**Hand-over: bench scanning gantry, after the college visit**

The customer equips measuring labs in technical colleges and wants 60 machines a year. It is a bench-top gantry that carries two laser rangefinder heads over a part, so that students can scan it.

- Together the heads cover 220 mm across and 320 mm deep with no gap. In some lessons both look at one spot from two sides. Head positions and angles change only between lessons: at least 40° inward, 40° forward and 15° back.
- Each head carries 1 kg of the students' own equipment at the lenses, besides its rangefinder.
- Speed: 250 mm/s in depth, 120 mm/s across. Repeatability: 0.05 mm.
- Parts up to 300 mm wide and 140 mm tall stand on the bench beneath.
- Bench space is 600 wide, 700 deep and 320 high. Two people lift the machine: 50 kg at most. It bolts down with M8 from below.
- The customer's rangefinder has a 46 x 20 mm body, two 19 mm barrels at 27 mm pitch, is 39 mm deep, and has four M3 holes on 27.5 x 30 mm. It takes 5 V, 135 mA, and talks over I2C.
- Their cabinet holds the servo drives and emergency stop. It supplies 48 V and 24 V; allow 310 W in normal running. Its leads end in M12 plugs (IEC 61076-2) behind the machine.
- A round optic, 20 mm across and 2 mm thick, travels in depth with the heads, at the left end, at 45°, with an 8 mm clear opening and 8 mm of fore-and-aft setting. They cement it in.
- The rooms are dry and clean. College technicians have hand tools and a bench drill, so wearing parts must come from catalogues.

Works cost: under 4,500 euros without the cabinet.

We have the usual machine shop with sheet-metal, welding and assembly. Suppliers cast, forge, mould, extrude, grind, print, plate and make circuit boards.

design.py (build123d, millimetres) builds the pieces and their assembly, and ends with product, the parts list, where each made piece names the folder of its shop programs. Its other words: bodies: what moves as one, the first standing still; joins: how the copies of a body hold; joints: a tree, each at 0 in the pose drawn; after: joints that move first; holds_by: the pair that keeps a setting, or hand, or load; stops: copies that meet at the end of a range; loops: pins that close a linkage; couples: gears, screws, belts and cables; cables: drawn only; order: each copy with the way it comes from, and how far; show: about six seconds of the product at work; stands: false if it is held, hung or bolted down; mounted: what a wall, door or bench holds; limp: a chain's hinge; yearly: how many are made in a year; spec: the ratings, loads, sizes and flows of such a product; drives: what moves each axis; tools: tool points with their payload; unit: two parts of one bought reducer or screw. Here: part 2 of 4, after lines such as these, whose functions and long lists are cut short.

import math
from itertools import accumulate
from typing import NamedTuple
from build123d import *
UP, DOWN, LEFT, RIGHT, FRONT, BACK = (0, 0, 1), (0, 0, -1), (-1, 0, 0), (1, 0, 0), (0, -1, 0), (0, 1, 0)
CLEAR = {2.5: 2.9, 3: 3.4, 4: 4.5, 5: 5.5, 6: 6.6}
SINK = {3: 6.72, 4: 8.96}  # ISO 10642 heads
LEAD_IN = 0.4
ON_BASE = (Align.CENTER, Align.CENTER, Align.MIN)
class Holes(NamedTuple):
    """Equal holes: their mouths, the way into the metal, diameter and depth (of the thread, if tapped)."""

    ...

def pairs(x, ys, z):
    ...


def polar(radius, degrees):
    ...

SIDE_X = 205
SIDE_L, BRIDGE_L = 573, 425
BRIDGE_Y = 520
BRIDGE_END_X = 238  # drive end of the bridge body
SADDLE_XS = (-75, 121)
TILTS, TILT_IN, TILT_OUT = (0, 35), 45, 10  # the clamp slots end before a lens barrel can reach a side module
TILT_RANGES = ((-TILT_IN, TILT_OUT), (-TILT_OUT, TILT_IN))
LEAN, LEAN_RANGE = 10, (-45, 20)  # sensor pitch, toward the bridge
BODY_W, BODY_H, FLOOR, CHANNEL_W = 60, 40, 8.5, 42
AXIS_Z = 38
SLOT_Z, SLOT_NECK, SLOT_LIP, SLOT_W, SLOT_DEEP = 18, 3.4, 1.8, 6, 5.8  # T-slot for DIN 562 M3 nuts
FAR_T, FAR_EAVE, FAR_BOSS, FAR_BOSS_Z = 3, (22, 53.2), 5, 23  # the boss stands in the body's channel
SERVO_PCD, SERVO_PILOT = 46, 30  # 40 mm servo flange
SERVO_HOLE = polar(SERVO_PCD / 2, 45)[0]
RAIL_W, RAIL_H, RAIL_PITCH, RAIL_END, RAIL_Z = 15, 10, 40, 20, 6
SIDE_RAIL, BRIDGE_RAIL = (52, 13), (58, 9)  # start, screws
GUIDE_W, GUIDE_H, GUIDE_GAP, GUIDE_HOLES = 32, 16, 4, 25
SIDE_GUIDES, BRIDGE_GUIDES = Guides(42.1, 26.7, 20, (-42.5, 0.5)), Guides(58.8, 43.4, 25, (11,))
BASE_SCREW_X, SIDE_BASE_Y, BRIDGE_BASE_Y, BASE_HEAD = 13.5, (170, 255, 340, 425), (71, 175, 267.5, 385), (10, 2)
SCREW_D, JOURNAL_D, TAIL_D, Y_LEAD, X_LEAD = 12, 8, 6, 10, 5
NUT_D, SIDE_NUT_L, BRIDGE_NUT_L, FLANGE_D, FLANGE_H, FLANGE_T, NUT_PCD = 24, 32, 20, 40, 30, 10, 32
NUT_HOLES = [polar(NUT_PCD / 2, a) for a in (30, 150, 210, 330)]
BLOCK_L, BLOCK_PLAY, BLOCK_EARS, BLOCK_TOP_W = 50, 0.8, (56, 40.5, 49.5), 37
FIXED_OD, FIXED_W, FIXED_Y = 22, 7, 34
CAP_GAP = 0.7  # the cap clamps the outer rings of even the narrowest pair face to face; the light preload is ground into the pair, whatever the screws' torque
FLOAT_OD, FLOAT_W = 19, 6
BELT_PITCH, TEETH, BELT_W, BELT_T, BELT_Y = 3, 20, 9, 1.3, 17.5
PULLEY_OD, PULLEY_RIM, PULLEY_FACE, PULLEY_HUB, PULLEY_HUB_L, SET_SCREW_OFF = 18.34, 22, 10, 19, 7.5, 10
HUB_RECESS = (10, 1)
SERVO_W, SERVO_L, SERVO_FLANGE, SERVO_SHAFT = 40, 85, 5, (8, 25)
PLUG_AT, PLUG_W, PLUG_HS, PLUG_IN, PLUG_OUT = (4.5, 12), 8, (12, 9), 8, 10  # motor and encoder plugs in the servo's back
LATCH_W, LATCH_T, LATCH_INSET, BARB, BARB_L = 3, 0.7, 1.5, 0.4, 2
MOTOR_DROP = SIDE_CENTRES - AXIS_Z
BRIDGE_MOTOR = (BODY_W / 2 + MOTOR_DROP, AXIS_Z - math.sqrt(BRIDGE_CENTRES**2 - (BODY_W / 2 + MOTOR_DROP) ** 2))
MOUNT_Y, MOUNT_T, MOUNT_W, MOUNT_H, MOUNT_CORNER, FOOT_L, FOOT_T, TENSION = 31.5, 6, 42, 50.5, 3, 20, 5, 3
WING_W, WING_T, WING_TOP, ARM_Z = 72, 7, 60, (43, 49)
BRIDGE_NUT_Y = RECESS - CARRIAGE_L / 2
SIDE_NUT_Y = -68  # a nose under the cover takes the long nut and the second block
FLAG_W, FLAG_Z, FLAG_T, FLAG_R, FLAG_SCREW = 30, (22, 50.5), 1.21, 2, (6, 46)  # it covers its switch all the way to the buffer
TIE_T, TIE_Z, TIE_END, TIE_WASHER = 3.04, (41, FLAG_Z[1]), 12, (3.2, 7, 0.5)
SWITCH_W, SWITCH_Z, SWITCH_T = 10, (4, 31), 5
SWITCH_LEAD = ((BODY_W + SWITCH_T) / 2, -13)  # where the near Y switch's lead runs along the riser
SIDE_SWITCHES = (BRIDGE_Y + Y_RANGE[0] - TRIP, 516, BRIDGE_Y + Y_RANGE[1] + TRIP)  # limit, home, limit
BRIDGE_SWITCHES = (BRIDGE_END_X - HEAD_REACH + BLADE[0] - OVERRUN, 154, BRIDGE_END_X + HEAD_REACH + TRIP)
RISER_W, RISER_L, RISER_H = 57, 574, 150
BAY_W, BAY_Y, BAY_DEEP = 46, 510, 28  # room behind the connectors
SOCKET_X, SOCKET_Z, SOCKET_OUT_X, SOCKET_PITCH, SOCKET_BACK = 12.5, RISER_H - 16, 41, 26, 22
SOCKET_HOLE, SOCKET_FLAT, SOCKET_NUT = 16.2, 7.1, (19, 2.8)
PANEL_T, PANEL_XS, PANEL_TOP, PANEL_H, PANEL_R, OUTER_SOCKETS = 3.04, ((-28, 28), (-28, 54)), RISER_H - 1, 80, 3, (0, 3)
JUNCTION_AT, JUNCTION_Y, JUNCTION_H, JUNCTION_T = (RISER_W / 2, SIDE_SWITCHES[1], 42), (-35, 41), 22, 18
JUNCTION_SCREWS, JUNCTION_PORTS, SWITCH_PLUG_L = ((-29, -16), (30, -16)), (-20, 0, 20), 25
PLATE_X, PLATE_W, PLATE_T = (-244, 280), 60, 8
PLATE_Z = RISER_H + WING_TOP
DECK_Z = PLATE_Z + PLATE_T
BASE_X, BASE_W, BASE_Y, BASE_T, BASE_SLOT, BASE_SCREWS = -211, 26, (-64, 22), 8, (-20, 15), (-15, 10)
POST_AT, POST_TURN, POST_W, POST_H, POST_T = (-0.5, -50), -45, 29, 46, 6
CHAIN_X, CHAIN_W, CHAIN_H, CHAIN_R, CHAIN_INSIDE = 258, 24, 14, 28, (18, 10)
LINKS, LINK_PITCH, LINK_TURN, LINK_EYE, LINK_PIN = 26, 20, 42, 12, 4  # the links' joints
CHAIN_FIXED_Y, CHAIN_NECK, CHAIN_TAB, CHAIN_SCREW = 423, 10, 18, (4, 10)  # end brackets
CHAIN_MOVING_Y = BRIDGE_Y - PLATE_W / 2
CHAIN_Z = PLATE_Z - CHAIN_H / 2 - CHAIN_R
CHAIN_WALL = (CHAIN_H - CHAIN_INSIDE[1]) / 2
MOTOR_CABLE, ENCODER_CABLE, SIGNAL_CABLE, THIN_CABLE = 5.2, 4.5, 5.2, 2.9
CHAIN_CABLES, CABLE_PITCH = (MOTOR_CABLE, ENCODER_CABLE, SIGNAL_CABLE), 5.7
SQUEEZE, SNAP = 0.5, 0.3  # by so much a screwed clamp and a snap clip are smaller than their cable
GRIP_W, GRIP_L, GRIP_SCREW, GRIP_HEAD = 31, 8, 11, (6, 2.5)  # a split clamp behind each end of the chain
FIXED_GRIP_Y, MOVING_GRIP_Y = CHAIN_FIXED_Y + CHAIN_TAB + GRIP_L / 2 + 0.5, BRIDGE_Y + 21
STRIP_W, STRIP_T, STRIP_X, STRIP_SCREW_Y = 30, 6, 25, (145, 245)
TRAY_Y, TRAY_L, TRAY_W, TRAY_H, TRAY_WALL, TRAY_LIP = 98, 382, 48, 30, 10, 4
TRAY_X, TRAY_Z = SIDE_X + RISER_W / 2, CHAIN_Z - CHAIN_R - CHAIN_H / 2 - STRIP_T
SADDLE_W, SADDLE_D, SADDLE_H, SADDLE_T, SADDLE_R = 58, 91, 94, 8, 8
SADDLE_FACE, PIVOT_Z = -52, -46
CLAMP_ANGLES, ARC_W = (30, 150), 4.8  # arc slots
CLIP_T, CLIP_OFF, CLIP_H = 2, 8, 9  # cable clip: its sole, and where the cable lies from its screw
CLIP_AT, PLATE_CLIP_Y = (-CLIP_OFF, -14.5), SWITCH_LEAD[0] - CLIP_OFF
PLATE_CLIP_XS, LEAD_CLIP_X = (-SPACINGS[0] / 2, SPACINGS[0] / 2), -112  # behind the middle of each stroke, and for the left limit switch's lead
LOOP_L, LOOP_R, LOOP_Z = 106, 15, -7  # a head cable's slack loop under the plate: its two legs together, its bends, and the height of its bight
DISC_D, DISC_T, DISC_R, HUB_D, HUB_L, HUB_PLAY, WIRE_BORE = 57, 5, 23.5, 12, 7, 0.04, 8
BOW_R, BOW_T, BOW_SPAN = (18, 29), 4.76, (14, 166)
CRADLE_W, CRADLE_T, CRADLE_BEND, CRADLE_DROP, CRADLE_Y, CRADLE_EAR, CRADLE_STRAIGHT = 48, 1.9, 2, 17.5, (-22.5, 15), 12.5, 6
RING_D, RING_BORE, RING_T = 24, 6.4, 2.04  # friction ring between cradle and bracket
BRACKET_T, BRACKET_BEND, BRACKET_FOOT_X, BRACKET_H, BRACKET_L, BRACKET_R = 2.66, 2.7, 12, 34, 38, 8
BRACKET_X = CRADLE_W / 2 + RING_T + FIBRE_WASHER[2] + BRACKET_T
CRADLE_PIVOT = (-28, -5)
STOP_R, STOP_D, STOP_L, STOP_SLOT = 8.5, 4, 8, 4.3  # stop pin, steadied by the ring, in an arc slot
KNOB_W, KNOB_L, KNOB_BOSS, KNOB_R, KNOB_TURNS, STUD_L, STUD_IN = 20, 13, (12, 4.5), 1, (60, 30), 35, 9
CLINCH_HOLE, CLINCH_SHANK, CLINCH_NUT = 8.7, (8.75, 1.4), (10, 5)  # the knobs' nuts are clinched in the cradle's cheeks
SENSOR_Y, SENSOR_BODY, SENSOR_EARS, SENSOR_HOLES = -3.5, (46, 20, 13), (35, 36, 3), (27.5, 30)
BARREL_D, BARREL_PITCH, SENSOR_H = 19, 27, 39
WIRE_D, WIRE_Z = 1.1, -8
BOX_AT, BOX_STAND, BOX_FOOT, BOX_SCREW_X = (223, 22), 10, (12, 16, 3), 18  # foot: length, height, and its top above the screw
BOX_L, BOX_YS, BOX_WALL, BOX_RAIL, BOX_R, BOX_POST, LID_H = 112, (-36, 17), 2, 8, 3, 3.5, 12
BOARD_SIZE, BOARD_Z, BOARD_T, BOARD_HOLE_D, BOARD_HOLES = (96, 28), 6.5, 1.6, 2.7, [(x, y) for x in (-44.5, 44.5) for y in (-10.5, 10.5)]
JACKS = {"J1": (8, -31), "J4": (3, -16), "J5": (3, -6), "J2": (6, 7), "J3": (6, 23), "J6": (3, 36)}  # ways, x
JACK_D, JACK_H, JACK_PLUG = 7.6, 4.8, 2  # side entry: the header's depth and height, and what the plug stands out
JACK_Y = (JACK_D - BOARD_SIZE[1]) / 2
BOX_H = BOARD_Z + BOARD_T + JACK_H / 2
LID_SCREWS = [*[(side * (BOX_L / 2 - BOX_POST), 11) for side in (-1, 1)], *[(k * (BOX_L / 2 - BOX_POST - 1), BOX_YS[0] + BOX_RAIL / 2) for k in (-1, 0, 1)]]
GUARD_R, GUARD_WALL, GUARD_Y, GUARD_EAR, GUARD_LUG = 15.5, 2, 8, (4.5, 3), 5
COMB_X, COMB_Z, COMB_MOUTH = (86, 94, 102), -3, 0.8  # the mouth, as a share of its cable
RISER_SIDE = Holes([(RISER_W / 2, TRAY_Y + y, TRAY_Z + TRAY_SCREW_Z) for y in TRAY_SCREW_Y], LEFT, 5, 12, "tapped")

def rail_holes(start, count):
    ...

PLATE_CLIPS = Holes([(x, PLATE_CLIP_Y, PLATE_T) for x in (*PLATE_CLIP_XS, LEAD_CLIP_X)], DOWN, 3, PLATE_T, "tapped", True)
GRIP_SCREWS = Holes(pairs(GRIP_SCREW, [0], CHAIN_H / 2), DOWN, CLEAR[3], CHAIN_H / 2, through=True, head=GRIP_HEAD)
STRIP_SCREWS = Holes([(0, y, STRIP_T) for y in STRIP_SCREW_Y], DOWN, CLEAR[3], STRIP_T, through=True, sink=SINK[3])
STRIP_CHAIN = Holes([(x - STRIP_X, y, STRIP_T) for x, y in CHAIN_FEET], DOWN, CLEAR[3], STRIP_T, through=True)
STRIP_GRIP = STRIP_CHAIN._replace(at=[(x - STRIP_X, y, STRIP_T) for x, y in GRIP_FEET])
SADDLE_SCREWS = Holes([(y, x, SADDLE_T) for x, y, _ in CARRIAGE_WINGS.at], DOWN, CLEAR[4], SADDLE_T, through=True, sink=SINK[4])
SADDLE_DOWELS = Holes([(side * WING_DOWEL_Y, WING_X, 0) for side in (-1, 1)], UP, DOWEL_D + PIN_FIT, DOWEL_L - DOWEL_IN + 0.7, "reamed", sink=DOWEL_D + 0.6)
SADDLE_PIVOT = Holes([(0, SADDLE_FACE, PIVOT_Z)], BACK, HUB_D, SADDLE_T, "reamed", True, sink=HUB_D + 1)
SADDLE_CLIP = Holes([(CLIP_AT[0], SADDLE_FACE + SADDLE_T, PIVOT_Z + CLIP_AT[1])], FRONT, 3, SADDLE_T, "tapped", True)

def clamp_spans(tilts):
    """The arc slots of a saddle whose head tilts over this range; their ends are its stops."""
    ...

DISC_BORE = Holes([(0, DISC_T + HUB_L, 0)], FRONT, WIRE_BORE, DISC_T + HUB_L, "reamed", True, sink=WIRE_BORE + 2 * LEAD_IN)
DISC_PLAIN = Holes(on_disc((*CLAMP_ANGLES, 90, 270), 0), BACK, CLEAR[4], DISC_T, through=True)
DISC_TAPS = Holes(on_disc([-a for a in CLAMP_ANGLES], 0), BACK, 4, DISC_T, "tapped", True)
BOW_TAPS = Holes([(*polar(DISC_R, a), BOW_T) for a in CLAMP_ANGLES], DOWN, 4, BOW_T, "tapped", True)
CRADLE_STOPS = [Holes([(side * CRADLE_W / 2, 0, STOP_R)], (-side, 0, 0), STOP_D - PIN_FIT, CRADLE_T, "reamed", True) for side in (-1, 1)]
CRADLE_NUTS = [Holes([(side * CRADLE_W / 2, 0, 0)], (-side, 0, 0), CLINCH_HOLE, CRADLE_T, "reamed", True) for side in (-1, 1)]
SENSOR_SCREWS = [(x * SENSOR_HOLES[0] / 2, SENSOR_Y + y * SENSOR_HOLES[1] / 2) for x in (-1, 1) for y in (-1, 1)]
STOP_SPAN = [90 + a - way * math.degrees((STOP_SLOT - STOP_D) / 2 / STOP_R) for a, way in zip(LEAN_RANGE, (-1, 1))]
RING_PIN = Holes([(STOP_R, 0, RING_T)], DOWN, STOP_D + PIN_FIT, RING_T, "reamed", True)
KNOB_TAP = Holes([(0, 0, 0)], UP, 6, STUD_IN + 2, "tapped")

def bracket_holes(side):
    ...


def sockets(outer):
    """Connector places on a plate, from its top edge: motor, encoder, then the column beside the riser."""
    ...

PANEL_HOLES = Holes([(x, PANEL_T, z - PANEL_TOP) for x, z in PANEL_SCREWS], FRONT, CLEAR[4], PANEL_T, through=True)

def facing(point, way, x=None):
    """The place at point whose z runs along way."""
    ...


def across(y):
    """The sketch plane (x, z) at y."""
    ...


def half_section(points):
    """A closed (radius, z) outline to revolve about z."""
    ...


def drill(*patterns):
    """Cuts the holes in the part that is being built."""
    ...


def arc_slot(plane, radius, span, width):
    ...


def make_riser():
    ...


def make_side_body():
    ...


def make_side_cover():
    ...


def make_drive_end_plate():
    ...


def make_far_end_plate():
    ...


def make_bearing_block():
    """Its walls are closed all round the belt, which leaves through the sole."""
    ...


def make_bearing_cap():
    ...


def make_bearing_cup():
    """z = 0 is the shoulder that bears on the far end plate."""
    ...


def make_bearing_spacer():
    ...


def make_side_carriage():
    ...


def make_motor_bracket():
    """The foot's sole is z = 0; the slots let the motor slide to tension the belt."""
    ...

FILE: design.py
def make_wear_strip():
    with BuildPart() as strip:
        Box(STRIP_W, TRAY_L, STRIP_T, align=(Align.CENTER, Align.MIN, Align.MIN))
        drill(STRIP_SCREWS, STRIP_CHAIN, STRIP_GRIP)
    return strip.part


def make_cable_clamp():
    """One half; z = 0 is the parting. Two screws draw a pair shut on the chain's cables."""
    with BuildPart() as clamp:
        with BuildSketch(across(0)):
            Rectangle(GRIP_W, CHAIN_H / 2, align=(Align.CENTER, Align.MIN))
            for k, d in enumerate(CHAIN_CABLES):
                with Locations(((k - 1) * CABLE_PITCH, 0)):
                    Circle((d - SQUEEZE) / 2, mode=Mode.SUBTRACT)
        extrude(amount=GRIP_L / 2, both=True)
        drill(GRIP_SCREWS)
    return clamp.part


def socket_section(d, flat):
    with BuildSketch() as sketch:
        Circle(d / 2)
        with Locations((0, -flat)):
            Rectangle(d, d, align=(Align.CENTER, Align.MAX), mode=Mode.SUBTRACT)
    return sketch.sketch


def socket_plate(xs, outer):
    hole = socket_section(SOCKET_HOLE, SOCKET_FLAT)
    with BuildPart() as plate:
        with BuildSketch(across(0)):
            with Locations((sum(xs) / 2, -PANEL_H / 2)):
                RectangleRounded(xs[1] - xs[0], PANEL_H, PANEL_R)
            with Locations(*sockets(outer)):
                add(hole, mode=Mode.SUBTRACT)
        extrude(amount=PANEL_T, dir=BACK)
        drill(PANEL_HOLES)
    return plate.part


def make_left_socket_plate():
    return socket_plate(PANEL_XS[0], OUTER_SOCKETS[0])


def make_right_socket_plate():
    return socket_plate(PANEL_XS[1], OUTER_SOCKETS[1])


def saddle_for(tilts):
    with BuildPart() as saddle:
        with Locations((0, SADDLE_FACE, SADDLE_T)):
            Box(SADDLE_W, SADDLE_D, SADDLE_T, align=(Align.CENTER, Align.MIN, Align.MAX))
            Box(SADDLE_W, SADDLE_T, SADDLE_H, align=(Align.CENTER, Align.MIN, Align.MAX))
        fillet(saddle.edges().filter_by(Axis.Y).group_by(Axis.Z)[0], SADDLE_R)
        for span in clamp_spans(tilts):
            extrude(arc_slot(Plane((0, SADDLE_FACE, PIVOT_Z), RIGHT, FRONT), DISC_R, span, ARC_W), amount=SADDLE_T, dir=BACK, mode=Mode.SUBTRACT)
        drill(SADDLE_SCREWS, SADDLE_DOWELS, SADDLE_PIVOT, SADDLE_CLIP)
    return saddle.part


def make_left_saddle():
    return saddle_for(TILT_RANGES[0])


def make_right_saddle():
    return saddle_for(TILT_RANGES[1])


def make_head_disc():
    with BuildPart() as disc:
        with BuildSketch(across(0)):
            Circle(DISC_D / 2)
        extrude(amount=DISC_T, dir=BACK)
        with BuildSketch(across(DISC_T)):
            Circle((HUB_D - HUB_PLAY) / 2)
        extrude(amount=HUB_L, dir=BACK)
        chamfer(disc.faces().sort_by(Axis.Y)[-1].edges(), LEAD_IN)
        drill(DISC_BORE, DISC_PLAIN, DISC_TAPS)
    return disc.part


def make_clamp_bow():
    with BuildPart() as bow:
        extrude(arc_slot(Plane.XY, DISC_R, BOW_SPAN, BOW_R[1] - BOW_R[0]), amount=BOW_T, dir=UP)
        drill(BOW_TAPS)
    return bow.part


def make_right_head_bracket():
    inner = BRACKET_X - BRACKET_T
    with BuildPart() as bracket:
        with BuildSketch() as angle:
            Polygon((BRACKET_FOOT_X, 0), (BRACKET_FOOT_X, -BRACKET_T), (inner, -BRACKET_T), (inner, -BRACKET_L), (BRACKET_X, -BRACKET_L), (BRACKET_X, 0), align=None)
            fillet(angle.vertices().sort_by_distance((inner, -BRACKET_T))[0], BRACKET_BEND)
            fillet(angle.vertices().sort_by_distance((BRACKET_X, 0))[0], BRACKET_BEND + BRACKET_T)
        extrude(amount=BRACKET_H / 2, both=True)
        fillet(bracket.edges().filter_by(Axis.X).group_by(Axis.Y)[0], BRACKET_R)
        extrude(arc_slot(Plane((inner, *CRADLE_PIVOT), BACK, RIGHT), STOP_R, STOP_SPAN, STOP_SLOT), amount=BRACKET_T, dir=RIGHT, mode=Mode.SUBTRACT)
        drill(bracket_holes(1), Holes([(inner, *CRADLE_PIVOT)], RIGHT, CLEAR[6], BRACKET_T, through=True))
    return bracket.part


def make_left_head_bracket():
    right = make_right_head_bracket()
    with BuildPart() as bracket:
        add(right)
        mirror(about=Plane.YZ, mode=Mode.REPLACE)
    return bracket.part


def cheek_tangent(y):
    """Where the cradle's slanted edge from the corner at y meets its round ear."""
    z = CRADLE_STRAIGHT - CRADLE_DROP
    turn = math.degrees(math.atan2(z, y)) + math.copysign(math.degrees(math.acos(CRADLE_EAR / math.hypot(y, z))), y)
    return polar(CRADLE_EAR, turn)


def make_cradle():
    """Origin on the knobs' axis."""
    with BuildPart() as cradle:
        with BuildSketch(across(0)) as channel:
            with Locations((0, -CRADLE_DROP)):
                Rectangle(CRADLE_W, 2 * CRADLE_DROP, align=(Align.CENTER, Align.MIN))
            fillet(channel.vertices().group_by(Axis.Y)[0], CRADLE_BEND + CRADLE_T)
            with Locations((0, CRADLE_T - CRADLE_DROP)):
                RectangleRounded(CRADLE_W - 2 * CRADLE_T, 3 * CRADLE_DROP, CRADLE_BEND, align=(Align.CENTER, Align.MIN), mode=Mode.SUBTRACT)
        extrude(amount=CRADLE_W, both=True)
        with BuildSketch(Plane.YZ):
            (front, rear), knee = CRADLE_Y, CRADLE_STRAIGHT - CRADLE_DROP
            with BuildLine():
                Polyline(cheek_tangent(front), (front, knee), (front, -CRADLE_DROP), (rear, -CRADLE_DROP), (rear, knee), cheek_tangent(rear))
                ThreePointArc(cheek_tangent(rear), (0, CRADLE_EAR), cheek_tangent(front))
            make_face()
        extrude(amount=CRADLE_W, both=True, mode=Mode.INTERSECT)
        drill(*CRADLE_NUTS, *CRADLE_STOPS, Holes([(x, y, -CRADLE_DROP) for x, y in SENSOR_SCREWS], UP, CLEAR[3], CRADLE_T, through=True))
    return cradle.part


def make_friction_ring():
    with BuildPart() as ring:
        Cylinder(RING_D / 2, RING_T, align=ON_BASE)
        Hole(RING_BORE / 2)
        drill(RING_PIN)
    return ring.part


def make_knob():
    with BuildPart() as knob:
        Cylinder(KNOB_BOSS[0] / 2, KNOB_BOSS[1], align=ON_BASE)
        with BuildSketch(Plane.XY.offset(KNOB_BOSS[1])):
            RectangleRounded(KNOB_W, KNOB_W, KNOB_R)
        extrude(amount=KNOB_L)
        drill(KNOB_TAP)
    return knob.part


def make_belt_guard():
    """In the bridge module's own axes; its lug lets the motor slide, and the three cables from the chain snap into its comb."""
    wall_x, (mx, mz) = BODY_W / 2, BRIDGE_MOTOR
    lug = (mx + SERVO_HOLE, mz - SERVO_HOLE)
    with BuildPart() as guard:
        with BuildSketch(across(MOUNT_Y)):
            with Locations(lug):
                SlotCenterToCenter(TENSION, 10)
            Polygon((mx, mz), (mx, mz - GUARD_R), (lug[0], COMB_Z - 4), (COMB_X[2] + 6, COMB_Z - 4), (COMB_X[2] + 6, COMB_Z + 7), (mx + GUARD_R, mz), align=None)
            with Locations(lug):
                SlotCenterToCenter(TENSION, CLEAR[4], mode=Mode.SUBTRACT)
            for x, d in zip(COMB_X, CHAIN_CABLES):
                with Locations((x, COMB_Z)):
                    Circle((d - SNAP) / 2, mode=Mode.SUBTRACT)
                    Rectangle(COMB_MOUTH * d, 2 * d, align=(Align.CENTER, Align.MAX), mode=Mode.SUBTRACT)
        extrude(amount=GUARD_LUG, dir=FRONT)
        for radius, y, mode in ((GUARD_R, GUARD_Y, Mode.ADD), (GUARD_R - GUARD_WALL, GUARD_Y + GUARD_WALL, Mode.SUBTRACT)):
            with BuildSketch(across(y)):
                SlotCenterPoint((mx / 2, (mz + AXIS_Z) / 2), (mx, mz), 2 * radius)
            extrude(amount=MOUNT_Y - y, dir=BACK, mode=mode)
        with Locations((wall_x, 0.5, SLOT_Z)):
            Box(GUARD_EAR[1], GUARD_Y, 9, align=(Align.MIN, Align.MIN, Align.CENTER))
        split(bisect_by=Plane.YZ.offset(wall_x))
        drill(Holes([(wall_x, GUARD_EAR[0], SLOT_Z)], RIGHT, CLEAR[3], GUARD_EAR[1], through=True))
    return guard.part


def box_half(height):
    """The box or its lid, with the parting at z = 0 and the floor at z = height; half of each cable's seat lies in the thick lower wall."""
    low, high = BOX_YS
    with BuildPart() as half:
        with BuildSketch():
            with Locations((0, low)):
                RectangleRounded(BOX_L, high - low, BOX_R, align=(Align.CENTER, Align.MIN))
        extrude(amount=height)
        with BuildSketch():
            with Locations((0, low + BOX_RAIL)):
                RectangleRounded(BOX_L - 2 * BOX_WALL, high - low - BOX_RAIL - BOX_WALL, BOX_R - BOX_WALL, align=(Align.CENTER, Align.MIN))
            with Locations(*LID_SCREWS[:2]):
                Circle(BOX_POST, mode=Mode.SUBTRACT)
        extrude(amount=height - math.copysign(BOX_WALL, height), mode=Mode.SUBTRACT)
        for name, (_, x) in JACKS.items():
            d = SIGNAL_CABLE if name == "J1" else THIN_CABLE
            drill(Holes([(x, low, 0)], BACK, d - SQUEEZE, BOX_RAIL, through=True, sink=d + 1))
    return half.part


def make_board_box():
    """Origin under the board's middle."""
    tray, (length, height, top), slot = box_half(-BOX_H), BOX_FOOT, SLOT_Z - BOX_AT[1]
    with BuildPart() as box:
        with Locations((0, 0, BOX_H)):
            add(tray)
        with Locations(*BOARD_HOLES, (0, JACK_Y - 2)):  # the fifth post bears the board between its plugs
            Cylinder(2.8, BOARD_Z, align=ON_BASE)
        with Locations(*pairs(BOX_SCREW_X, [slot + top], 0)):
            Box(length, height, BOX_STAND, align=(Align.CENTER, Align.MAX, Align.MAX))
        drill(Holes([(x, y, BOARD_Z) for x, y in BOARD_HOLES], DOWN, 1.7, BOARD_Z, through=True),
              Holes([(x, y, BOX_H) for x, y in LID_SCREWS], DOWN, 2.3, BOX_H - BOX_WALL, "milled"),
              Holes(pairs(BOX_SCREW_X, [slot], BOX_WALL), DOWN, CLEAR[3], BOX_WALL + BOX_STAND, through=True))
    return box.part


def make_board_lid():
    cap = box_half(LID_H)
    with BuildPart() as lid:
        add(cap)
        drill(Holes([(x, y, LID_H) for x, y in LID_SCREWS], DOWN, 3.2, LID_H, through=True))
    return lid.part


def make_head_board():
    with BuildPart() as board:
        with BuildSketch():
            Rectangle(*BOARD_SIZE)
            with Locations(*BOARD_HOLES):
                Circle(BOARD_HOLE_D / 2, mode=Mode.SUBTRACT)
        extrude(amount=BOARD_T)
    return board.part


# ---- Bought pieces ----
def make_screw(standard, d, length):
    """ISO 4762 cap, ISO 7380 button, ISO 10642 countersunk, ISO 4026 set or pan-head tapping screw."""
    r, tip = d / 2, min(0.12 * d, 0.6)
    if standard == "ISO4762":
        head = {2.5: 4.5, 3: 5.5, 4: 7, 5: 8.5}[d] / 2
        top, key, outline = d, {2.5: 2, 3: 2.5, 4: 3, 5: 4}[d], [(r, 0), (head, 0), (head, 0.9 * d), (0.91 * head, d)]
    elif standard == "ISO7380":
        top, key, outline = 0.55 * d, {3: 2, 4: 2.5, 5: 3}[d], [(r, 0), (0.95 * d, 0), (0.95 * d, 0.08 * d), (0.86 * d, 0.22 * d), (0.45 * d, 0.55 * d)]
    elif standard == "ISO10642":
        top, key, outline = 0, {3: 2, 4: 2.5}[d], [(r, r - SINK[d] / 2), (SINK[d] / 2, 0)]
    elif standard == "ISO4026":
        top, key, outline = 0, r, [(r, 0)]
    else:
        top, key, outline = 0.83 * d, 0.5 * d, [(r, 0), (0.95 * d, 0), (0.95 * d, 0.48 * d), (0.62 * d, 0.83 * d)]
    point = [(0.1 * d, -length), (r, 0.8 * d - length)] if standard == "TAPPING" else [(r - tip, -length), (r, tip - length)]
    with BuildPart() as screw:
        revolve(half_section([(0, -length), *point, *outline, (0, top)]), Axis.Z)
        with BuildSketch(Plane.XY.offset(top)):
            RegularPolygon(key / 2, 6, major_radius=False)
        extrude(amount=-0.45 * d, mode=Mode.SUBTRACT)
    return screw.part

def make_hexagon_screw(d, length, flats=7, head=2.8):
    """ISO 4017."""
    with BuildPart() as screw:
        Cylinder(d / 2, length, align=(Align.CENTER, Align.CENTER, Align.MAX))
        chamfer(screw.edges().sort_by(Axis.Z)[0], 0.12 * d)
        with BuildSketch():
            RegularPolygon(flats / 2, 6, major_radius=False)
        extrude(amount=head)
    return screw.part


def make_clinch_nut():
    """z = 0 bears on the sheet; the serrated shank, toward -z, is pressed into it."""
    body = make_nut(6, *CLINCH_NUT)
    with BuildPart() as nut:
        add(body)
        Cylinder(CLINCH_SHANK[0] / 2, CLINCH_SHANK[1], align=(Align.CENTER, Align.CENTER, Align.MAX))
        Hole(3)
    return nut.part


def make_nut(d, flats, height, sides=6):
    with BuildPart() as nut:
        with BuildSketch():
            RegularPolygon(flats / 2, sides, major_radius=False, rotation=45 if sides == 4 else 0)
            Circle(d / 2, mode=Mode.SUBTRACT)
        extrude(amount=height)
    return nut.part


def make_ring(bore, outside, length):
    with BuildPart() as ring:
        Cylinder(outside / 2, length, align=ON_BASE)
        Hole(bore / 2)
    return ring.part


def make_dowel(d, length):
    with BuildPart() as pin:
        Cylinder(d / 2, length, align=ON_BASE)
        chamfer(pin.edges().filter_by(GeomType.CIRCLE), d / 10)
    return pin.part


def make_outer_ring(inner, outside, width):
    """A bearing's outer ring with its shields, which lie 0.3 below the faces."""
    land = outside / 2 - 1.6
    with BuildPart() as ring:
        revolve(half_section([(inner / 2, 0.3), (land, 0.3), (land, 0), (outside / 2, 0), (outside / 2, width), (land, width), (land, width - 0.3), (inner / 2, width - 0.3)]), Axis.Z)
    return ring.part


def make_e_clip():
    with BuildPart() as clip:
        with BuildSketch():
            Circle(5.5)
            Circle(2.5, mode=Mode.SUBTRACT)
            Rectangle(6, 4.2, align=(Align.MIN, Align.CENTER), mode=Mode.SUBTRACT)
        extrude(amount=0.7)
    return clip.part


def rail_section(play):
    with BuildSketch(Plane.XZ) as sketch:
        Rectangle(RAIL_W + 2 * play, RAIL_H + play, align=(Align.CENTER, Align.MIN))
        with Locations((-RAIL_W / 2, 7), (RAIL_W / 2, 7)):
            Circle(1.3 - play, mode=Mode.SUBTRACT)
    return sketch.sketch


def make_rail(count):
    with BuildPart() as rail:
        extrude(rail_section(0), amount=2 * RAIL_END + (count - 1) * RAIL_PITCH, dir=BACK)
        drill(Holes([(x, y, RAIL_H) for x, y, _ in rail_holes(0, count).at], DOWN, 3.5, RAIL_H, through=True, head=(6, 4.5)))
    return rail.part


def guide_taps(guides):
    return Holes(pairs(GUIDE_HOLES / 2, (-guides.pitch / 2, guides.pitch / 2), GUIDE_H), DOWN, 3, 4.5, "milled")


def make_guide_block(guides):
    with BuildPart() as block:
        with Locations((0, 0, GUIDE_GAP)):
            Box(GUIDE_W, guides.steel, GUIDE_H - GUIDE_GAP, align=ON_BASE)
            Box(GUIDE_W - 1, guides.length, GUIDE_H - GUIDE_GAP - 0.5, align=ON_BASE)  # return caps and wipers
        extrude(rail_section(0.03), amount=guides.length, both=True, mode=Mode.SUBTRACT)
        drill(guide_taps(guides))
    return block.part


SHAFT_START, PULLEY_SEAT = BELT_Y - SET_SCREW_OFF - 2.5, BELT_Y + PULLEY_FACE / 2
SERVO_HOLES = Holes(pairs(SERVO_HOLE, (-SERVO_HOLE, SERVO_HOLE), 0), DOWN, CLEAR[4], SERVO_FLANGE, through=True)
# A Y motor's left screw is the lower one, where the spanner passes under the belt
SERVO_BOLTS = [[(side * SERVO_HOLE, way * side * SERVO_HOLE) for side in (1, -1)] for way in (1, 1, -1)]
PLUG_SEATS = [(side * PLUG_AT[0], PLUG_AT[1], -SERVO_L) for side in (-1, 1)]
EAR_HOLES = Holes([(x, y - SENSOR_Y, 0) for x, y in SENSOR_SCREWS], DOWN, 3.7, SENSOR_EARS[2], through=True)
NIPPLE_TAP = Holes([(NUT_PCD / 2, 0, -FLANGE_T)], UP, 4, 5.5, "milled")
SOCKET_NECK, A_CODE, T_CODE, X_CODE = 8, (1.2, 90), (2.4, 0), (1.8, 45)
JUNCTION_SOCKETS = Holes([(JUNCTION_T / 2, 0, y) for y in JUNCTION_PORTS], BACK, 8, 7.5, "milled")
JUNCTION_HOLES = Holes([(JUNCTION_T, -z, y) for y, z in JUNCTION_SCREWS], LEFT, CLEAR[4], JUNCTION_T, through=True)


def make_ball_screw(length):
    """z runs along the module: pulley seat with a flat, M8 x 1 and journal, the ball track, the floating journal with its clip groove."""
    shoulder, tail, groove = FIXED_Y + 2 * FIXED_W, length + FAR_T - FLOAT_W, length + FAR_T
    with BuildPart() as screw:
        revolve(half_section([(0, SHAFT_START), (TAIL_D / 2 - 0.4, SHAFT_START), (TAIL_D / 2, SHAFT_START + 0.4), (TAIL_D / 2, PULLEY_SEAT), (JOURNAL_D / 2 - 0.5, PULLEY_SEAT),
                              (JOURNAL_D / 2, PULLEY_SEAT + 0.5), (JOURNAL_D / 2, shoulder), (SCREW_D / 2, shoulder), (SCREW_D / 2, tail - 1.5), (SCREW_D / 2 - 1.5, tail),
                              (TAIL_D / 2, tail), (TAIL_D / 2, groove), (2.5, groove), (2.5, groove + 0.75), (TAIL_D / 2, groove + 0.75), (TAIL_D / 2, groove + 1.9),
                              (TAIL_D / 2 - 0.3, groove + 2.2), (0, groove + 2.2)]), Axis.Z)
        with Locations((0, 0.5 - TAIL_D / 2, SHAFT_START)):
            Box(TAIL_D, 1, 7, align=(Align.CENTER, Align.MAX, Align.MIN), mode=Mode.SUBTRACT)
    return screw.part


def make_ball_nut(length):
    with BuildPart() as nut:
        with BuildSketch():
            Circle(FLANGE_D / 2)
            Rectangle(FLANGE_D + 2, FLANGE_H, mode=Mode.INTERSECT)
            with Locations(*NUT_HOLES):
                Circle(CLEAR[4] / 2, mode=Mode.SUBTRACT)
        extrude(amount=-FLANGE_T)
        Cylinder(NUT_D / 2, length, align=ON_BASE)
        chamfer(nut.faces().sort_by(Axis.Z)[-1].edges(), 0.5)
        Hole(SCREW_D / 2 + 0.04)
        drill(NIPPLE_TAP)
    return nut.part


def make_grease_nipple():
    with BuildPart() as nipple:
        revolve(half_section([(0, -4), (2, -4), (2, 2), (1.2, 3), (1.8, 4), (1.2, 5.2), (0, 5.2)]), Axis.Z)
        with BuildSketch():
            RegularPolygon(2.5, 6, major_radius=False)
        extrude(amount=2)
    return nipple.part


def make_pulley(bore):
    """z = 0 is the belt's middle; the hub and the one flange are toward -z, the set screw toward -y. A pair faces opposite ways, and slides into its belt."""
    rim = PULLEY_FACE / 2
    with BuildPart() as pulley:
        with BuildSketch():
            Circle(PULLEY_OD / 2)
            with PolarLocations(PULLEY_OD / 2 - 0.25, TEETH):
                Circle(0.9, mode=Mode.SUBTRACT)
        extrude(amount=rim, both=True)
        with Locations((0, 0, -rim - 0.5)):
            Cylinder(PULLEY_RIM / 2, 1)
        with Locations((0, 0, -rim - 1 - PULLEY_HUB_L)):
            Cylinder(PULLEY_HUB / 2, PULLEY_HUB_L, align=ON_BASE)
            Cylinder(HUB_RECESS[0] / 2, HUB_RECESS[1], align=ON_BASE, mode=Mode.SUBTRACT)
        Hole(bore / 2)
        drill(Holes([(0, 0, -SET_SCREW_OFF)], FRONT, 4, PULLEY_HUB, through=True))
    return pulley.part


def make_belt(centres):
    """The belt's back; its teeth lie in the pulleys' grooves"""
    with BuildPart() as belt:
        with BuildSketch():
            with Locations((centres / 2, 0)):
                SlotCenterToCenter(centres, PULLEY_OD + 2 * BELT_T)
                SlotCenterToCenter(centres, PULLEY_OD, mode=Mode.SUBTRACT)
        extrude(amount=BELT_W / 2, both=True)
    return belt.part


def make_servo_plug(height):
    """z = 0 is the servo's back. The two plugs differ in height, and the latch beside its tongue keys each."""
    y, hook = height / 2 - LATCH_INSET, PLUG_IN - BARB_L
    with BuildPart() as plug:
        Box(PLUG_W, height, PLUG_OUT, align=(Align.CENTER, Align.CENTER, Align.MAX))
        with Locations((0, -1, 0)):
            Box(PLUG_W - 2, height - 4, PLUG_IN, align=ON_BASE)
        with BuildSketch(Plane.YZ):
            Polygon((y - LATCH_T, 0), (y, 0), (y, hook), (y + BARB, hook), (y, PLUG_IN), (y - LATCH_T, PLUG_IN), align=None)
        extrude(amount=LATCH_W / 2, both=True)
    return plug.part


def make_servo_stator():
    """Behind the flange the corners are relieved; a square nut can't turn there."""
    with BuildPart() as servo:
        with BuildSketch():
            RectangleRounded(SERVO_W, SERVO_W, 2)
        extrude(amount=-SERVO_L)
        with Locations(*[(x, y, -SERVO_FLANGE) for x, y, _ in SERVO_HOLES.at]):
            Box(7.6, 7.6, SERVO_L, align=(Align.CENTER, Align.CENTER, Align.MAX), mode=Mode.SUBTRACT)
        Cylinder(SERVO_PILOT / 2, 2.5, align=ON_BASE)
        for (x, y, z), height in zip(PLUG_SEATS, PLUG_HS):  # a socket, the latch's way, and the notch for its barb
            with Locations((x, y - 1, z)):
                Box(PLUG_W - 1.9, height - 3.9, PLUG_IN + 0.1, align=ON_BASE, mode=Mode.SUBTRACT)
            for notch, start in ((0, 0), (BARB, PLUG_IN - BARB_L - 0.05)):
                with Locations((x, y, z + start)):
                    Box(LATCH_W + 0.1, height / 2 - LATCH_INSET + notch + 0.05, PLUG_IN + 0.1 - start, align=(Align.CENTER, Align.MIN, Align.MIN), mode=Mode.SUBTRACT)
        drill(SERVO_HOLES, Holes([(0, 0, 2.5)], DOWN, SERVO_SHAFT[0] + 0.06, 42.55, "milled"))
    return servo.part


def make_servo_rotor():
    d, length = SERVO_SHAFT
    with BuildPart() as rotor:
        revolve(half_section([(0, -40), (d / 2, -40), (d / 2, length - 0.5), (d / 2 - 0.5, length), (0, length)]), Axis.Z)
        with Locations((0, 0.5 - d / 2, 5)):
            Box(d, 1, length, align=(Align.CENTER, Align.MAX, Align.MIN), mode=Mode.SUBTRACT)
    return rotor.part


def make_switch():
    """z points out of the wall; a key behind it sits in the T-slot."""
    with BuildPart() as switch:
        with BuildSketch():
            with Locations((0, sum(SWITCH_Z) / 2 - SLOT_Z)):
                RectangleRounded(SWITCH_W, SWITCH_Z[1] - SWITCH_Z[0], 1)
        extrude(amount=SWITCH_T)
        Box(SWITCH_W, SLOT_NECK - 0.2, 1, align=(Align.CENTER, Align.CENTER, Align.MAX))
        drill(Holes([(0, 0, SWITCH_T)], DOWN, CLEAR[3], SWITCH_T + 1, through=True, sink=SINK[3]))
    return switch.part


def m12_mouth(z, rings, key):
    """Adds a male M12 mouth to the part that is being built; rings: radius and count of its pins; key: width and angle of its coding."""
    with Locations((0, 0, z)):
        Cylinder(6, 10, align=ON_BASE)
        with Locations((0, 0, 1)):
            Cylinder(4.2, 9, align=ON_BASE, mode=Mode.SUBTRACT)
            with PolarLocations(4, 1, key[1]):
                Box(1, key[0], 8, align=ON_BASE)
            for radius, count in rings:
                with PolarLocations(radius, count, 45):
                    Cylinder(0.3 if sum(n for _, n in rings) > 5 else 0.5, 6, align=ON_BASE)


def make_connector(rings, key):
    """It goes through the plate from behind, with its lead moulded on; z = 0 is its shoulder, and the flat on its M16 x 1.5 clocks it."""
    neck = socket_section(16, SOCKET_FLAT - 0.1)
    with BuildPart() as connector:
        revolve(half_section([(0, -SOCKET_BACK), (4.5, -SOCKET_BACK), (7, 8 - SOCKET_BACK), (7, -4), (10, -4), (10, 0), (0, 0)]), Axis.Z)
        extrude(neck, amount=SOCKET_NECK)
        m12_mouth(SOCKET_NECK, rings, key)
    return connector.part


def make_distributor():
    """z runs along the riser, x out of it and y down: three M8 sockets on top, and an M12 plug at the far end."""
    with BuildPart() as distributor:
        with BuildSketch(Plane.YZ):
            with Locations((0, JUNCTION_Y[0])):
                RectangleRounded(JUNCTION_H, JUNCTION_Y[1] - JUNCTION_Y[0], 2, align=(Align.MIN, Align.MIN))
        extrude(amount=JUNCTION_T)
        with Locations((JUNCTION_T / 2, JUNCTION_H / 2, 0)):
            m12_mouth(JUNCTION_Y[1], ((2.5, 4), (0, 1)), A_CODE)
        drill(JUNCTION_SOCKETS, JUNCTION_HOLES)
    return distributor.part


def make_switch_plug():
    """M8 plug (IEC 61076-2-104), moulded on a switch's lead."""
    with BuildPart() as plug:
        revolve(half_section([(0, -6), (3.5, -6), (4, -5.5), (4, 0), (5, 0), (5, 7), (4.5, 7), (4.5, 17), (2.5, SWITCH_PLUG_L), (0, SWITCH_PLUG_L)]), Axis.Z)
    return plug.part


def make_jack(ways):
    """JST PH side-entry header with its keyed plug, which points to -y."""
    with BuildPart() as jack:
        Box(2 * ways + 1.9, JACK_D, JACK_H, align=ON_BASE)
        with Locations((0, -JACK_D / 2, JACK_H / 2)):
            Box(2 * ways + 1, JACK_PLUG, 3.6, align=(Align.CENTER, Align.MAX, Align.CENTER))
    return jack.part


def make_rangefinder():
    """z = 0 is its back; the barrels look toward -z."""
    length, width, height = SENSOR_BODY
    with BuildPart() as sensor:
        with BuildSketch():
            RectangleRounded(length, width, 1)
        extrude(amount=-height)
        with BuildSketch():
            RectangleRounded(*SENSOR_EARS[:2], 3)
        extrude(amount=-SENSOR_EARS[2])
        with BuildSketch():
            with GridLocations(BARREL_PITCH, 0, 2, 1):
                Circle(BARREL_D / 2 - 0.01)
            Rectangle(BARREL_PITCH, 11)
            Rectangle(3, 14)
        extrude(amount=-SENSOR_H)
        with Locations((0, -width / 2, WIRE_Z)):
            Box(9, 4, 4)  # plug
        drill(EAR_HOLES, Holes(pairs(BARREL_PITCH / 2, [0], -SENSOR_H), UP, BARREL_D - 4, 3, "milled"))
    return sensor.part


def make_hub_plug():
    """Three barbs grip the hub's bore, and a collar bears on its end."""
    r, length = WIRE_BORE / 2, DISC_T + HUB_L - 2
    barbs = [point for z in (0, 3, 6) for point in ((r - 0.3, z), (r + 0.045, z + 1), (r + 0.045, z + 2.5), (r - 0.3, z + 2.5))]
    with BuildPart() as plug:
        revolve(half_section([(0, 0), *barbs, (r - 0.3, length), (r + 1.2, length), (r + 1.2, length + 0.8), (0, length + 0.8)]), Axis.Z)
    return plug.part


def make_cable_clip(d, offset, height):
    """Origin at its screw of diameter d; the cable runs along y, and snaps in between two jaws that pinch it."""
    with BuildPart() as clip:
        with Locations((-d - 1, 0, 0)):
            Box(offset + d + 1, 2 * d, CLIP_T, align=(Align.MIN, Align.CENTER, Align.MIN))
        with Locations((offset, 0, 0)):
            Box(8, 2 * d, height + 3.5, align=ON_BASE)
        with Locations((offset, 0, height)):
            Box(COMB_MOUTH * THIN_CABLE, 2 * d, 3.5, align=ON_BASE, mode=Mode.SUBTRACT)
        drill(Holes([(0, 0, 0)], UP, CLEAR[d], CLIP_T, through=True), Holes([(offset, -d, height)], BACK, THIN_CABLE - SNAP, 2 * d, through=True))
    return clip.part


def chain_element(start, end):
    """A length of energy chain along y, z toward the inside of its bend; the square halves of its ends keep it from bending backward."""
    half, gap, slope = CHAIN_H / 2, 0.02, math.tan(math.radians(LINK_TURN / 2))
    with BuildPart() as link:
        with BuildSketch(Plane.YZ):
            Polygon((start + gap, -half), (end - gap, -half), (end - gap, 0), (end - gap - half * slope, half), (start + gap + half * slope, half), (start + gap, 0), align=None)
        extrude(amount=CHAIN_W / 2, both=True)
        Box(CHAIN_INSIDE[0], 4 * LINK_PITCH, CHAIN_INSIDE[1], mode=Mode.SUBTRACT)
    return link.part


def knuckle(y, pins):
    """Half-laps the side walls of the chain element that is being built: inner cheeks with pins, or outer cheeks with eyes."""
    inner, outer = CHAIN_INSIDE[0] / 2, CHAIN_W / 2
    middle = (inner + outer) / 2
    cheek = (inner, middle - 0.05) if pins else (middle + 0.05, outer)
    for side in (-1, 1):
        for (x0, x1), d, mode in (((inner, outer), LINK_EYE + 0.2, Mode.SUBTRACT), (cheek, LINK_EYE, Mode.ADD),
                                  ((inner, outer), LINK_PIN + 0.1 * (not pins), Mode.ADD if pins else Mode.SUBTRACT)):
            with Locations(facing((side * x0, y, 0), (side, 0, 0))):
                Cylinder(d / 2, x1 - x0, align=ON_BASE, mode=mode)
        with Locations((side * sum(cheek) / 2, y + (1 if pins else -1) * LINK_EYE / 2, 0)):
            Box(cheek[1] - cheek[0], 5, 8)
    if pins:  # a tongue keeps the chain's back closed in the bend
        tongue = arc_slot(Plane.YZ.shift_origin((0, y, 0)), LINK_EYE / 2 - 0.5, (265 - LINK_TURN, 290), 0.98)
        extrude(tongue, amount=inner, both=True)
    else:
        with Locations(facing((0, y, 0), RIGHT)):
            Cylinder(LINK_EYE / 2 + 0.1, 2 * inner, mode=Mode.SUBTRACT)


def make_chain_link():
    blank = chain_element(0, LINK_PITCH)
    with BuildPart() as link:
        add(blank)
        knuckle(0, True)
        knuckle(LINK_PITCH, False)
    return link.part


def make_chain_end(moving):
    """End bracket: a neck with half a joint, and a tab that takes two screws."""
    way = 1 if moving else -1
    blank = chain_element(*sorted((0, way * CHAIN_NECK)))
    with BuildPart() as end:
        add(blank)
        with Locations((0, way * (CHAIN_NECK + CHAIN_TAB + 1) / 2, -CHAIN_H / 2)):
            Box(CHAIN_W, CHAIN_NECK + CHAIN_TAB - 1, CHAIN_WALL, align=ON_BASE)
        knuckle(0, moving)
        drill(Holes(pairs(CHAIN_SCREW[0], [way * (CHAIN_NECK + CHAIN_SCREW[1])], -CHAIN_H / 2), UP, CLEAR[3], CHAIN_WALL, through=True))
    return end.part


def chain_turns(travel):
    """The angle at each of the chain's pins, with the bridge moved by travel: the runs lie straight, and the loop closes between them."""
    def reach(start, turn):
        bent = lambda k: min(max((k + 1 - start) * turn, 0), 180)
        angles = [bent(k) for k in range(LINKS + 1)]
        ends = [polar(LINK_PITCH, a) for a in angles[:-1]]
        return sum(y for y, _ in ends), sum(z for _, z in ends), [b - a for a, b in zip([0] + angles, angles)]

    def solve(f, low, high):
        for _ in range(40):
            middle = (low + high) / 2
            low, high = (middle, high) if f(middle) < 0 else (low, middle)
        return low

    turn_at = lambda start: solve(lambda turn: 2 * CHAIN_R - reach(start, turn)[1], 30, 50)
    start = solve(lambda start: reach(start, turn_at(start))[0] - (CHAIN_FIXED_Y - CHAIN_MOVING_Y - travel), 0, LINKS - 4)
    return reach(start, turn_at(start))[2]


FASTENERS = {
    "Rail screw": ("ISO4762", 3, 10), "Guide screw": ("ISO4762", 3, 30), "Nut screw": ("ISO4762", 4, 16), "Cap screw": ("ISO4762", 3, 10),
    "Block screw": ("ISO10642", 4, 14), "Side foot screw": ("ISO10642", 4, 20), "Bridge foot screw": ("ISO10642", 4, 12), "Motor screw": ("ISO4017", 4, 16),
    "Set screw": ("ISO4026", 4, 6), "Low end screw": ("ISO4762", 4, 8), "High end screw": ("ISO4762", 3, 8), "Far end screw": ("ISO7380", 4, 10),
    "Base screw": ("ISO7380", 5, 14), "Cover screw": ("ISO10642", 3, 8), "Switch screw": ("ISO10642", 3, 10), "Flag screw": ("ISO7380", 3, 6),
    "Wing screw": ("ISO10642", 4, 16), "Tray screw": ("ISO4762", 5, 20), "Strip screw": ("ISO10642", 3, 12), "Fixed chain screw": ("ISO7380", 3, 14),
    "Moving chain screw": ("ISO7380", 3, 8), "Panel screw": ("ISO7380", 4, 10), "Bracket base screw": ("ISO4762", 4, 10), "Post screw": ("ISO10642", 3, 14),
    "Clamp screw": ("ISO4762", 4, 20), "Bracket screw": ("ISO4762", 4, 8), "Sensor screw": ("ISO7380", 3, 8),
    "Knob stud": ("ISO4026", 6, STUD_L), "Clip screw": ("ISO7380", 3, 8), "Guard screw": ("ISO4762", 4, 20), "Guard ear screw": ("ISO7380", 3, 8),
    "Hatch screw": ("ISO7380", 3, 8), "Riser clip screw": ("ISO7380", 5, 10), "Box screw": ("ISO7380", 3, 16), "Board screw": ("TAPPING", 2.2, 6.5), "Lid screw": ("TAPPING", 2.9, 19),
    "Nose screw": ("ISO4762", 3, 8), "Plate screw": ("ISO4762", 4, 12), "Tie screw": ("ISO4762", 3, 10), "Distributor screw": ("ISO4762", 4, 25),
    "Fixed clamp screw": ("ISO4762", 3, 25), "Moving clamp screw": ("ISO4762", 3, 16),
}

# ---- Places. The modules are left, right, bridge; the carriages left, right, then the saddles' ----
SIDES = [Pos(side * SIDE_X, 0, RISER_H) for side in (-1, 1)]
RISERS = [Pos(side * SIDE_X, 0, 0) for side in (-1, 1)]
BRIDGE = Pos(BRIDGE_END_X, BRIDGE_Y, DECK_Z) * Rot(0, 0, 90)
MODULES = [*SIDES, BRIDGE]
LENGTHS, RAILS = (SIDE_L, SIDE_L, BRIDGE_L), (SIDE_RAIL, SIDE_RAIL, BRIDGE_RAIL)
BASE_YS, SWITCH_YS = (SIDE_BASE_Y, SIDE_BASE_Y, BRIDGE_BASE_Y), (SIDE_SWITCHES, SIDE_SWITCHES, BRIDGE_SWITCHES)
FAR_ENDS = [module * Pos(0, length, 0) for module, length in zip(MODULES, LENGTHS)]
CARRIAGES = [side * Pos(0, BRIDGE_Y, 0) for side in SIDES] + [BRIDGE * Pos(0, BRIDGE_END_X - x, 0) * Rot(0, 0, turn) for x, turn in zip(SADDLE_XS, (0, 180))]
DRIVEN = (0, 1, 3)  # the carriage that has each module's nut
NUTS = [CARRIAGES[c] * facing((0, y, AXIS_Z), BACK, x) for c, y, x in zip(DRIVEN, (SIDE_NUT_Y, SIDE_NUT_Y, BRIDGE_NUT_Y), (RIGHT, RIGHT, LEFT))]
TIE = BRIDGE * facing((WING_W / 2, BRIDGE_END_X - SADDLE_XS[1], FLAG_SCREW[1]), RIGHT)
CAPS = [module * Pos(0, BLOCK_L + CAP_GAP, AXIS_Z) for module in MODULES]
SHAFTS = [module * facing((0, 0, AXIS_Z), BACK) for module in MODULES]
MOUNTS = [side * Pos(0, MOUNT_Y, 0) for side in SIDES] + [BRIDGE * Pos(BODY_W / 2, MOUNT_Y, BRIDGE_MOTOR[1]) * Rot(0, -90, 0)]
SERVOS = [mount * facing((0, MOUNT_T, -MOTOR_DROP), FRONT) for mount in MOUNTS]
MOTOR_PULLEYS = [servo * Pos(0, 0, MOUNT_Y + MOUNT_T - BELT_Y) for servo in SERVOS]
SCREW_PULLEYS = [shaft * Pos(0, 0, BELT_Y) for shaft in SHAFTS]
SWITCHES = [module * facing((BODY_W / 2, y, SLOT_Z), RIGHT) for module, ys in zip(MODULES, SWITCH_YS) for y in ys]
FLAGS = [carriage * facing((WING_W / 2, 0, FLAG_SCREW[1]), RIGHT) for carriage in CARRIAGES[:3]]
PLATE = Pos(0, BRIDGE_Y, PLATE_Z)
BASE = Pos(BASE_X, BRIDGE_Y, DECK_Z)
POST = BASE * Pos(*POST_AT, BASE_T) * Rot(0, 0, POST_TURN)
TRAY = Pos(TRAY_X, TRAY_Y, TRAY_Z)
STRIP = TRAY * Pos(STRIP_X, 0, 0)
PANELS = [riser * Pos(0, RISER_L, PANEL_TOP) for riser in RISERS]
SOCKETS = [panel * facing((x, 0, z), BACK, LEFT) for panel, outer in zip(PANELS, OUTER_SOCKETS) for x, z in sockets(outer)]
JUNCTIONS = [riser * facing(JUNCTION_AT, BACK) for riser in RISERS]
BOX = BRIDGE * facing((BODY_W / 2 + BOX_STAND, *BOX_AT), RIGHT)
BOARD = BOX * Pos(0, 0, BOARD_Z)
GUARD_SCREW = BRIDGE * facing((BODY_W / 2, GUARD_EAR[0], SLOT_Z), RIGHT)
SADDLES = [Pos(x, BRIDGE_Y, DECK_Z + WING_TOP) for x in SADDLE_XS]
HEADS = [saddle * Pos(0, SADDLE_FACE - DISC_T, PIVOT_Z) * Rot(0, tilt, 0) for saddle, tilt in zip(SADDLES, TILTS)]
CRADLES = [head * Pos(0, *CRADLE_PIVOT) * Rot(LEAN, 0, 0) for head in HEADS]
SENSORS = [cradle * Pos(0, SENSOR_Y, -CRADLE_DROP) for cradle in CRADLES]
KNOB_AXES = [head * facing((0, *CRADLE_PIVOT), way) for head in HEADS for way in (LEFT, RIGHT)]
CHAIN_TURNS = chain_turns(0)
CHAIN_START = Pos(CHAIN_X, CHAIN_FIXED_Y - CHAIN_NECK, CHAIN_Z - CHAIN_R) * Rot(0, 0, 180)
PINS = list(accumulate(CHAIN_TURNS[1:], lambda place, turn: place * Pos(0, LINK_PITCH, 0) * Rot(turn, 0, 0), initial=CHAIN_START * Rot(CHAIN_TURNS[0], 0, 0)))
GRIPS = [Pos(CHAIN_X, FIXED_GRIP_Y, CHAIN_Z - CHAIN_R), Pos(CHAIN_X, MOVING_GRIP_Y, CHAIN_Z + CHAIN_R) * Rot(0, 180, 0)]
CLIPS = [saddle * facing(SADDLE_CLIP.at[0], BACK) for saddle in SADDLES] + [PLATE * facing((x, y, 0), DOWN, BACK) for x, y, _ in PLATE_CLIPS.at]
RISER_CLIPS = [RISERS[0] * facing(p, RIGHT, UP) for p in RISER_SIDE.at]


def seats(place, holes, above=0):
    """Where the screws of these holes bear; above: what lies on the holes' mouths."""
    lift = above - (holes.head[1] if holes.head else 0)
    return [place * facing(p, tuple(-Vector(holes.way))) * Pos(0, 0, lift) for p in holes.at]


def spot(place, *point):
    return [round(v, 3) for v in (place * Pos(*point)).position]


def heading(place, way):
    return [round(v, 5) for v in (place * Pos(*way)).position - place.position]


def route(body, place, corners, radius):
    """Points and directions along straight runs that are joined by bends of that radius."""
    c = [Vector(p) for p in corners]
    ways = [(b - a).normalized() for a, b in zip(c, c[1:])]
    points = [(c[0], ways[0])]
    for corner, before, after in zip(c[1:], ways, ways[1:]):
        turn = math.radians(before.get_angle(after))
        back = radius * math.tan(turn / 2)
        points.append((corner - before * back, before))
        if turn > 0.9:
            points.append((corner + (after - before).normalized() * radius * (1 / math.cos(turn / 2) - 1), (before + after).normalized()))
        points.append((corner + after * back, after))
    points.append((c[-1], ways[-1]))
    kept = [p for p, q in zip(points, points[1:]) if (p[0] - q[0]).length > 0.8] + points[-1:]
    return [[body, spot(place, *p), heading(place, way)] for p, way in kept]


def cable(d, *runs, finish="black rubber"):
    return {"d": d, "finish": finish, "through": [point for run in runs for point in run]}


def harness():
    world, cables = Pos(0, 0, 0), []
    socket_y, lead_y = RISER_L - SOCKET_BACK, MOUNT_Y + MOUNT_T + SERVO_L + PLUG_OUT
    socket_z, (switch_x, low) = SOCKET_Z - RISER_H, SWITCH_LEAD

    # Y motors and encoders along the risers' ducts; Y switches along their sides to the distributors
    for side in SIDES:
        for way, d in ((-1, MOTOR_CABLE), (1, ENCODER_CABLE)):
            near, far = way * PLUG_AT[0], way * SOCKET_X
            corners = [(near, lead_y, socket_z), (near, BAY_Y + 5, socket_z), (far, socket_y - 8, socket_z), (far, socket_y, socket_z)]
            cables.append(cable(d, route("frame", side, corners, 22)))
        x, top = JUNCTION_AT[0] + JUNCTION_T / 2, JUNCTION_AT[2] + SWITCH_PLUG_L - RISER_H
        for y, port in zip(SIDE_SWITCHES, (JUNCTION_AT[1] + port for port in JUNCTION_PORTS)):
            run = [(switch_x, y, low), (switch_x, port, low)] * (y != port)
            corners = [(switch_x, y, SWITCH_Z[0]), *run, (switch_x, port, top + 25), (x, port, top + 5), (x, port, top)]
            cables.append(cable(THIN_CABLE, route("frame", side, corners, 10.5), finish="grey rubber"))

    # Every cable of the board rises through the clamp in its box's lower wall, straight to its plug
    box_x, box_low = BODY_W / 2 + BOX_STAND + BOX_H, BOX_AT[1] + BOX_YS[0]
    entry = {name: BOX_AT[0] + x for name, (_, x) in JACKS.items()}
    plug = lambda name, drop: [(box_x, entry[name], box_low - drop), (box_x, entry[name], BOX_AT[1] - BOARD_SIZE[1] / 2 - JACK_PLUG)]
    clip_z = -PLATE_T - CLIP_H

    # Through the chain: X motor, X encoder, and the board's signal cable
    lead_x, upper, lower = BRIDGE_MOTOR[0] - PLUG_AT[1], CHAIN_Z + CHAIN_R, CHAIN_Z - CHAIN_R
    for k, d in enumerate(CHAIN_CABLES):
        x, comb = CHAIN_X + CABLE_PITCH * (k - 1), COMB_X[k]
        z, y = SOCKET_Z - k * SOCKET_PITCH, BRIDGE_END_X - x
        drop = route("frame", world, [(SIDE_X + SOCKET_OUT_X, socket_y, z), (SIDE_X + SOCKET_OUT_X, socket_y - 15, z), (x, TRAY_Y + TRAY_L + 15, lower), (x, CHAIN_FIXED_Y - 5, lower)], 20)
        bend = [[f"link {n + 1}", spot(pin, CHAIN_X - x, LINK_PITCH / 2, 0), heading(pin, BACK)] for n, pin in enumerate(PINS[:-1])]
        out = [(CHAIN_MOVING_Y - BRIDGE_Y, y, upper - DECK_Z), (BODY_W / 2, y, upper - DECK_Z), (comb, y + 9, COMB_Z)]
        if k < 2:
            lead_z, turn = BRIDGE_MOTOR[1] + (2 * k - 1) * PLUG_AT[0], lead_y + 21 + 7 * k
            end = [(comb, turn, COMB_Z), (lead_x, turn, lead_z), (lead_x, lead_y, lead_z)]
        else:
            end = [(comb, 75, COMB_Z), (comb, 105, box_low - 4), (box_x, entry["J1"] - 24, box_low - 16), *plug("J1", 16)]
        cables.append(cable(d, drop, bend, route("bridge", BRIDGE, out + end, (20, 20, 16)[k]), finish=("orange rubber", "green rubber", "grey rubber")[k]))

    # X switches to the board; the left limit's long lead passes a clip under the plate
    right, home, left = BRIDGE_SWITCHES
    for y, name, drop, run in ((right, "J4", 10, [(switch_x, right, box_low - 10)]), (home, "J5", 14, [(switch_x, home, box_low - 14)]),
                               (left, "J6", 14, [(switch_x, left, clip_z), (switch_x, BRIDGE_END_X - LEAD_CLIP_X - 8, clip_z), (box_x, entry["J6"] + 30, box_low - 14)])):
        cables.append(cable(THIN_CABLE, route("bridge", BRIDGE, [(switch_x, y, SWITCH_Z[0]), *run, *plug(name, drop)], 9.1), finish="grey rubber"))

    # Heads: six wires from the sensor to the plug in the hub, then one cable to the board, with a slack loop between two clips
    for k, (hand, name) in enumerate((("left", "J3"), ("right", "J2"))):
        for n, colour in enumerate(("black", "blue", "green", "yellow", "orange", "red")):
            x, y = (n - 2.5) * WIRE_D, -SENSOR_BODY[1] / 2 - 2
            rise = route(f"{hand} cradle", SENSORS[k], [(x, y, WIRE_Z), (x, y - 19, WIRE_Z), (x, y - 19, WIRE_Z + 12)], 11)
            cables.append(cable(WIRE_D, rise, route(f"{hand} head", HEADS[k], [(x, -12, 0), (x, 2, 0)], 1), finish=f"{colour} plastic"))
        side, y, held, front = 2 * k - 1, SADDLE_FACE + SADDLE_T + CLIP_H, PIVOT_Z + CLIP_AT[1], switch_x - 2 * LOOP_R
        under = held - 4 - LOOP_R
        hub = route(f"{hand} saddle", SADDLES[k], [(0, SADDLE_FACE + HUB_L + 0.8, PIVOT_Z), (0, y, PIVOT_Z), (0, y, held)], 9.1)
        drop = route(f"{hand} saddle", SADDLES[k], [(0, y, held), (0, y, under), (0, front, under), (-side * LOOP_R, front, under)], LOOP_R)
        y, bight = BRIDGE_END_X - PLATE_CLIP_XS[k], BRIDGE_END_X - (SADDLE_XS[k] + PLATE_CLIP_XS[k] - side * LOOP_L) / 2
        loop = [(front, bight - side * LOOP_R, LOOP_Z - PLATE_T), (front, bight, LOOP_Z - PLATE_T), (switch_x, bight, clip_z), (switch_x, y, clip_z)]
        run = [loop[-1], (switch_x, y - side * 13, clip_z), (box_x + 7, y - side * 13, clip_z), (box_x + 7, entry[name] - side * 16, box_low - 10)]
        cables.append(cable(THIN_CABLE, hub, drop[1:], route("bridge", BRIDGE, loop, LOOP_R), route("bridge", BRIDGE, run + plug(name, 10), 9.1)[1:]))
    return cables


if __name__ == "__main__":
    screw = {name: make_hexagon_screw(*size[1:]) if size[0] == "ISO4017" else make_screw(*size) for name, size in FASTENERS.items()}
    riser, side_body, side_cover, end_plate, far_plate = make_riser(), make_side_body(), make_side_cover(), make_drive_end_plate(), make_far_end_plate()
    block, cap, cup, spacer, mount = make_bearing_block(), make_bearing_cap(), make_bearing_cup(), make_bearing_spacer(), make_motor_bracket()
    side_carriage, side_rail, side_screw, nipple, tie_washer = make_side_carriage(), make_rail(SIDE_RAIL[1]), make_ball_screw(SIDE_L), make_grease_nipple(), make_ring(*TIE_WASHER)
    side_guide, bridge_guide, side_nut = make_guide_block(SIDE_GUIDES), make_guide_block(BRIDGE_GUIDES), make_ball_nut(SIDE_NUT_L)
    fixed_in, fixed_out = make_ring(JOURNAL_D, 12.5, FIXED_W), make_outer_ring(12.5, FIXED_OD, FIXED_W)
    float_in, float_out = make_ring(TAIL_D, 10.2, FLOAT_W), make_outer_ring(10.2, FLOAT_OD, FLOAT_W)
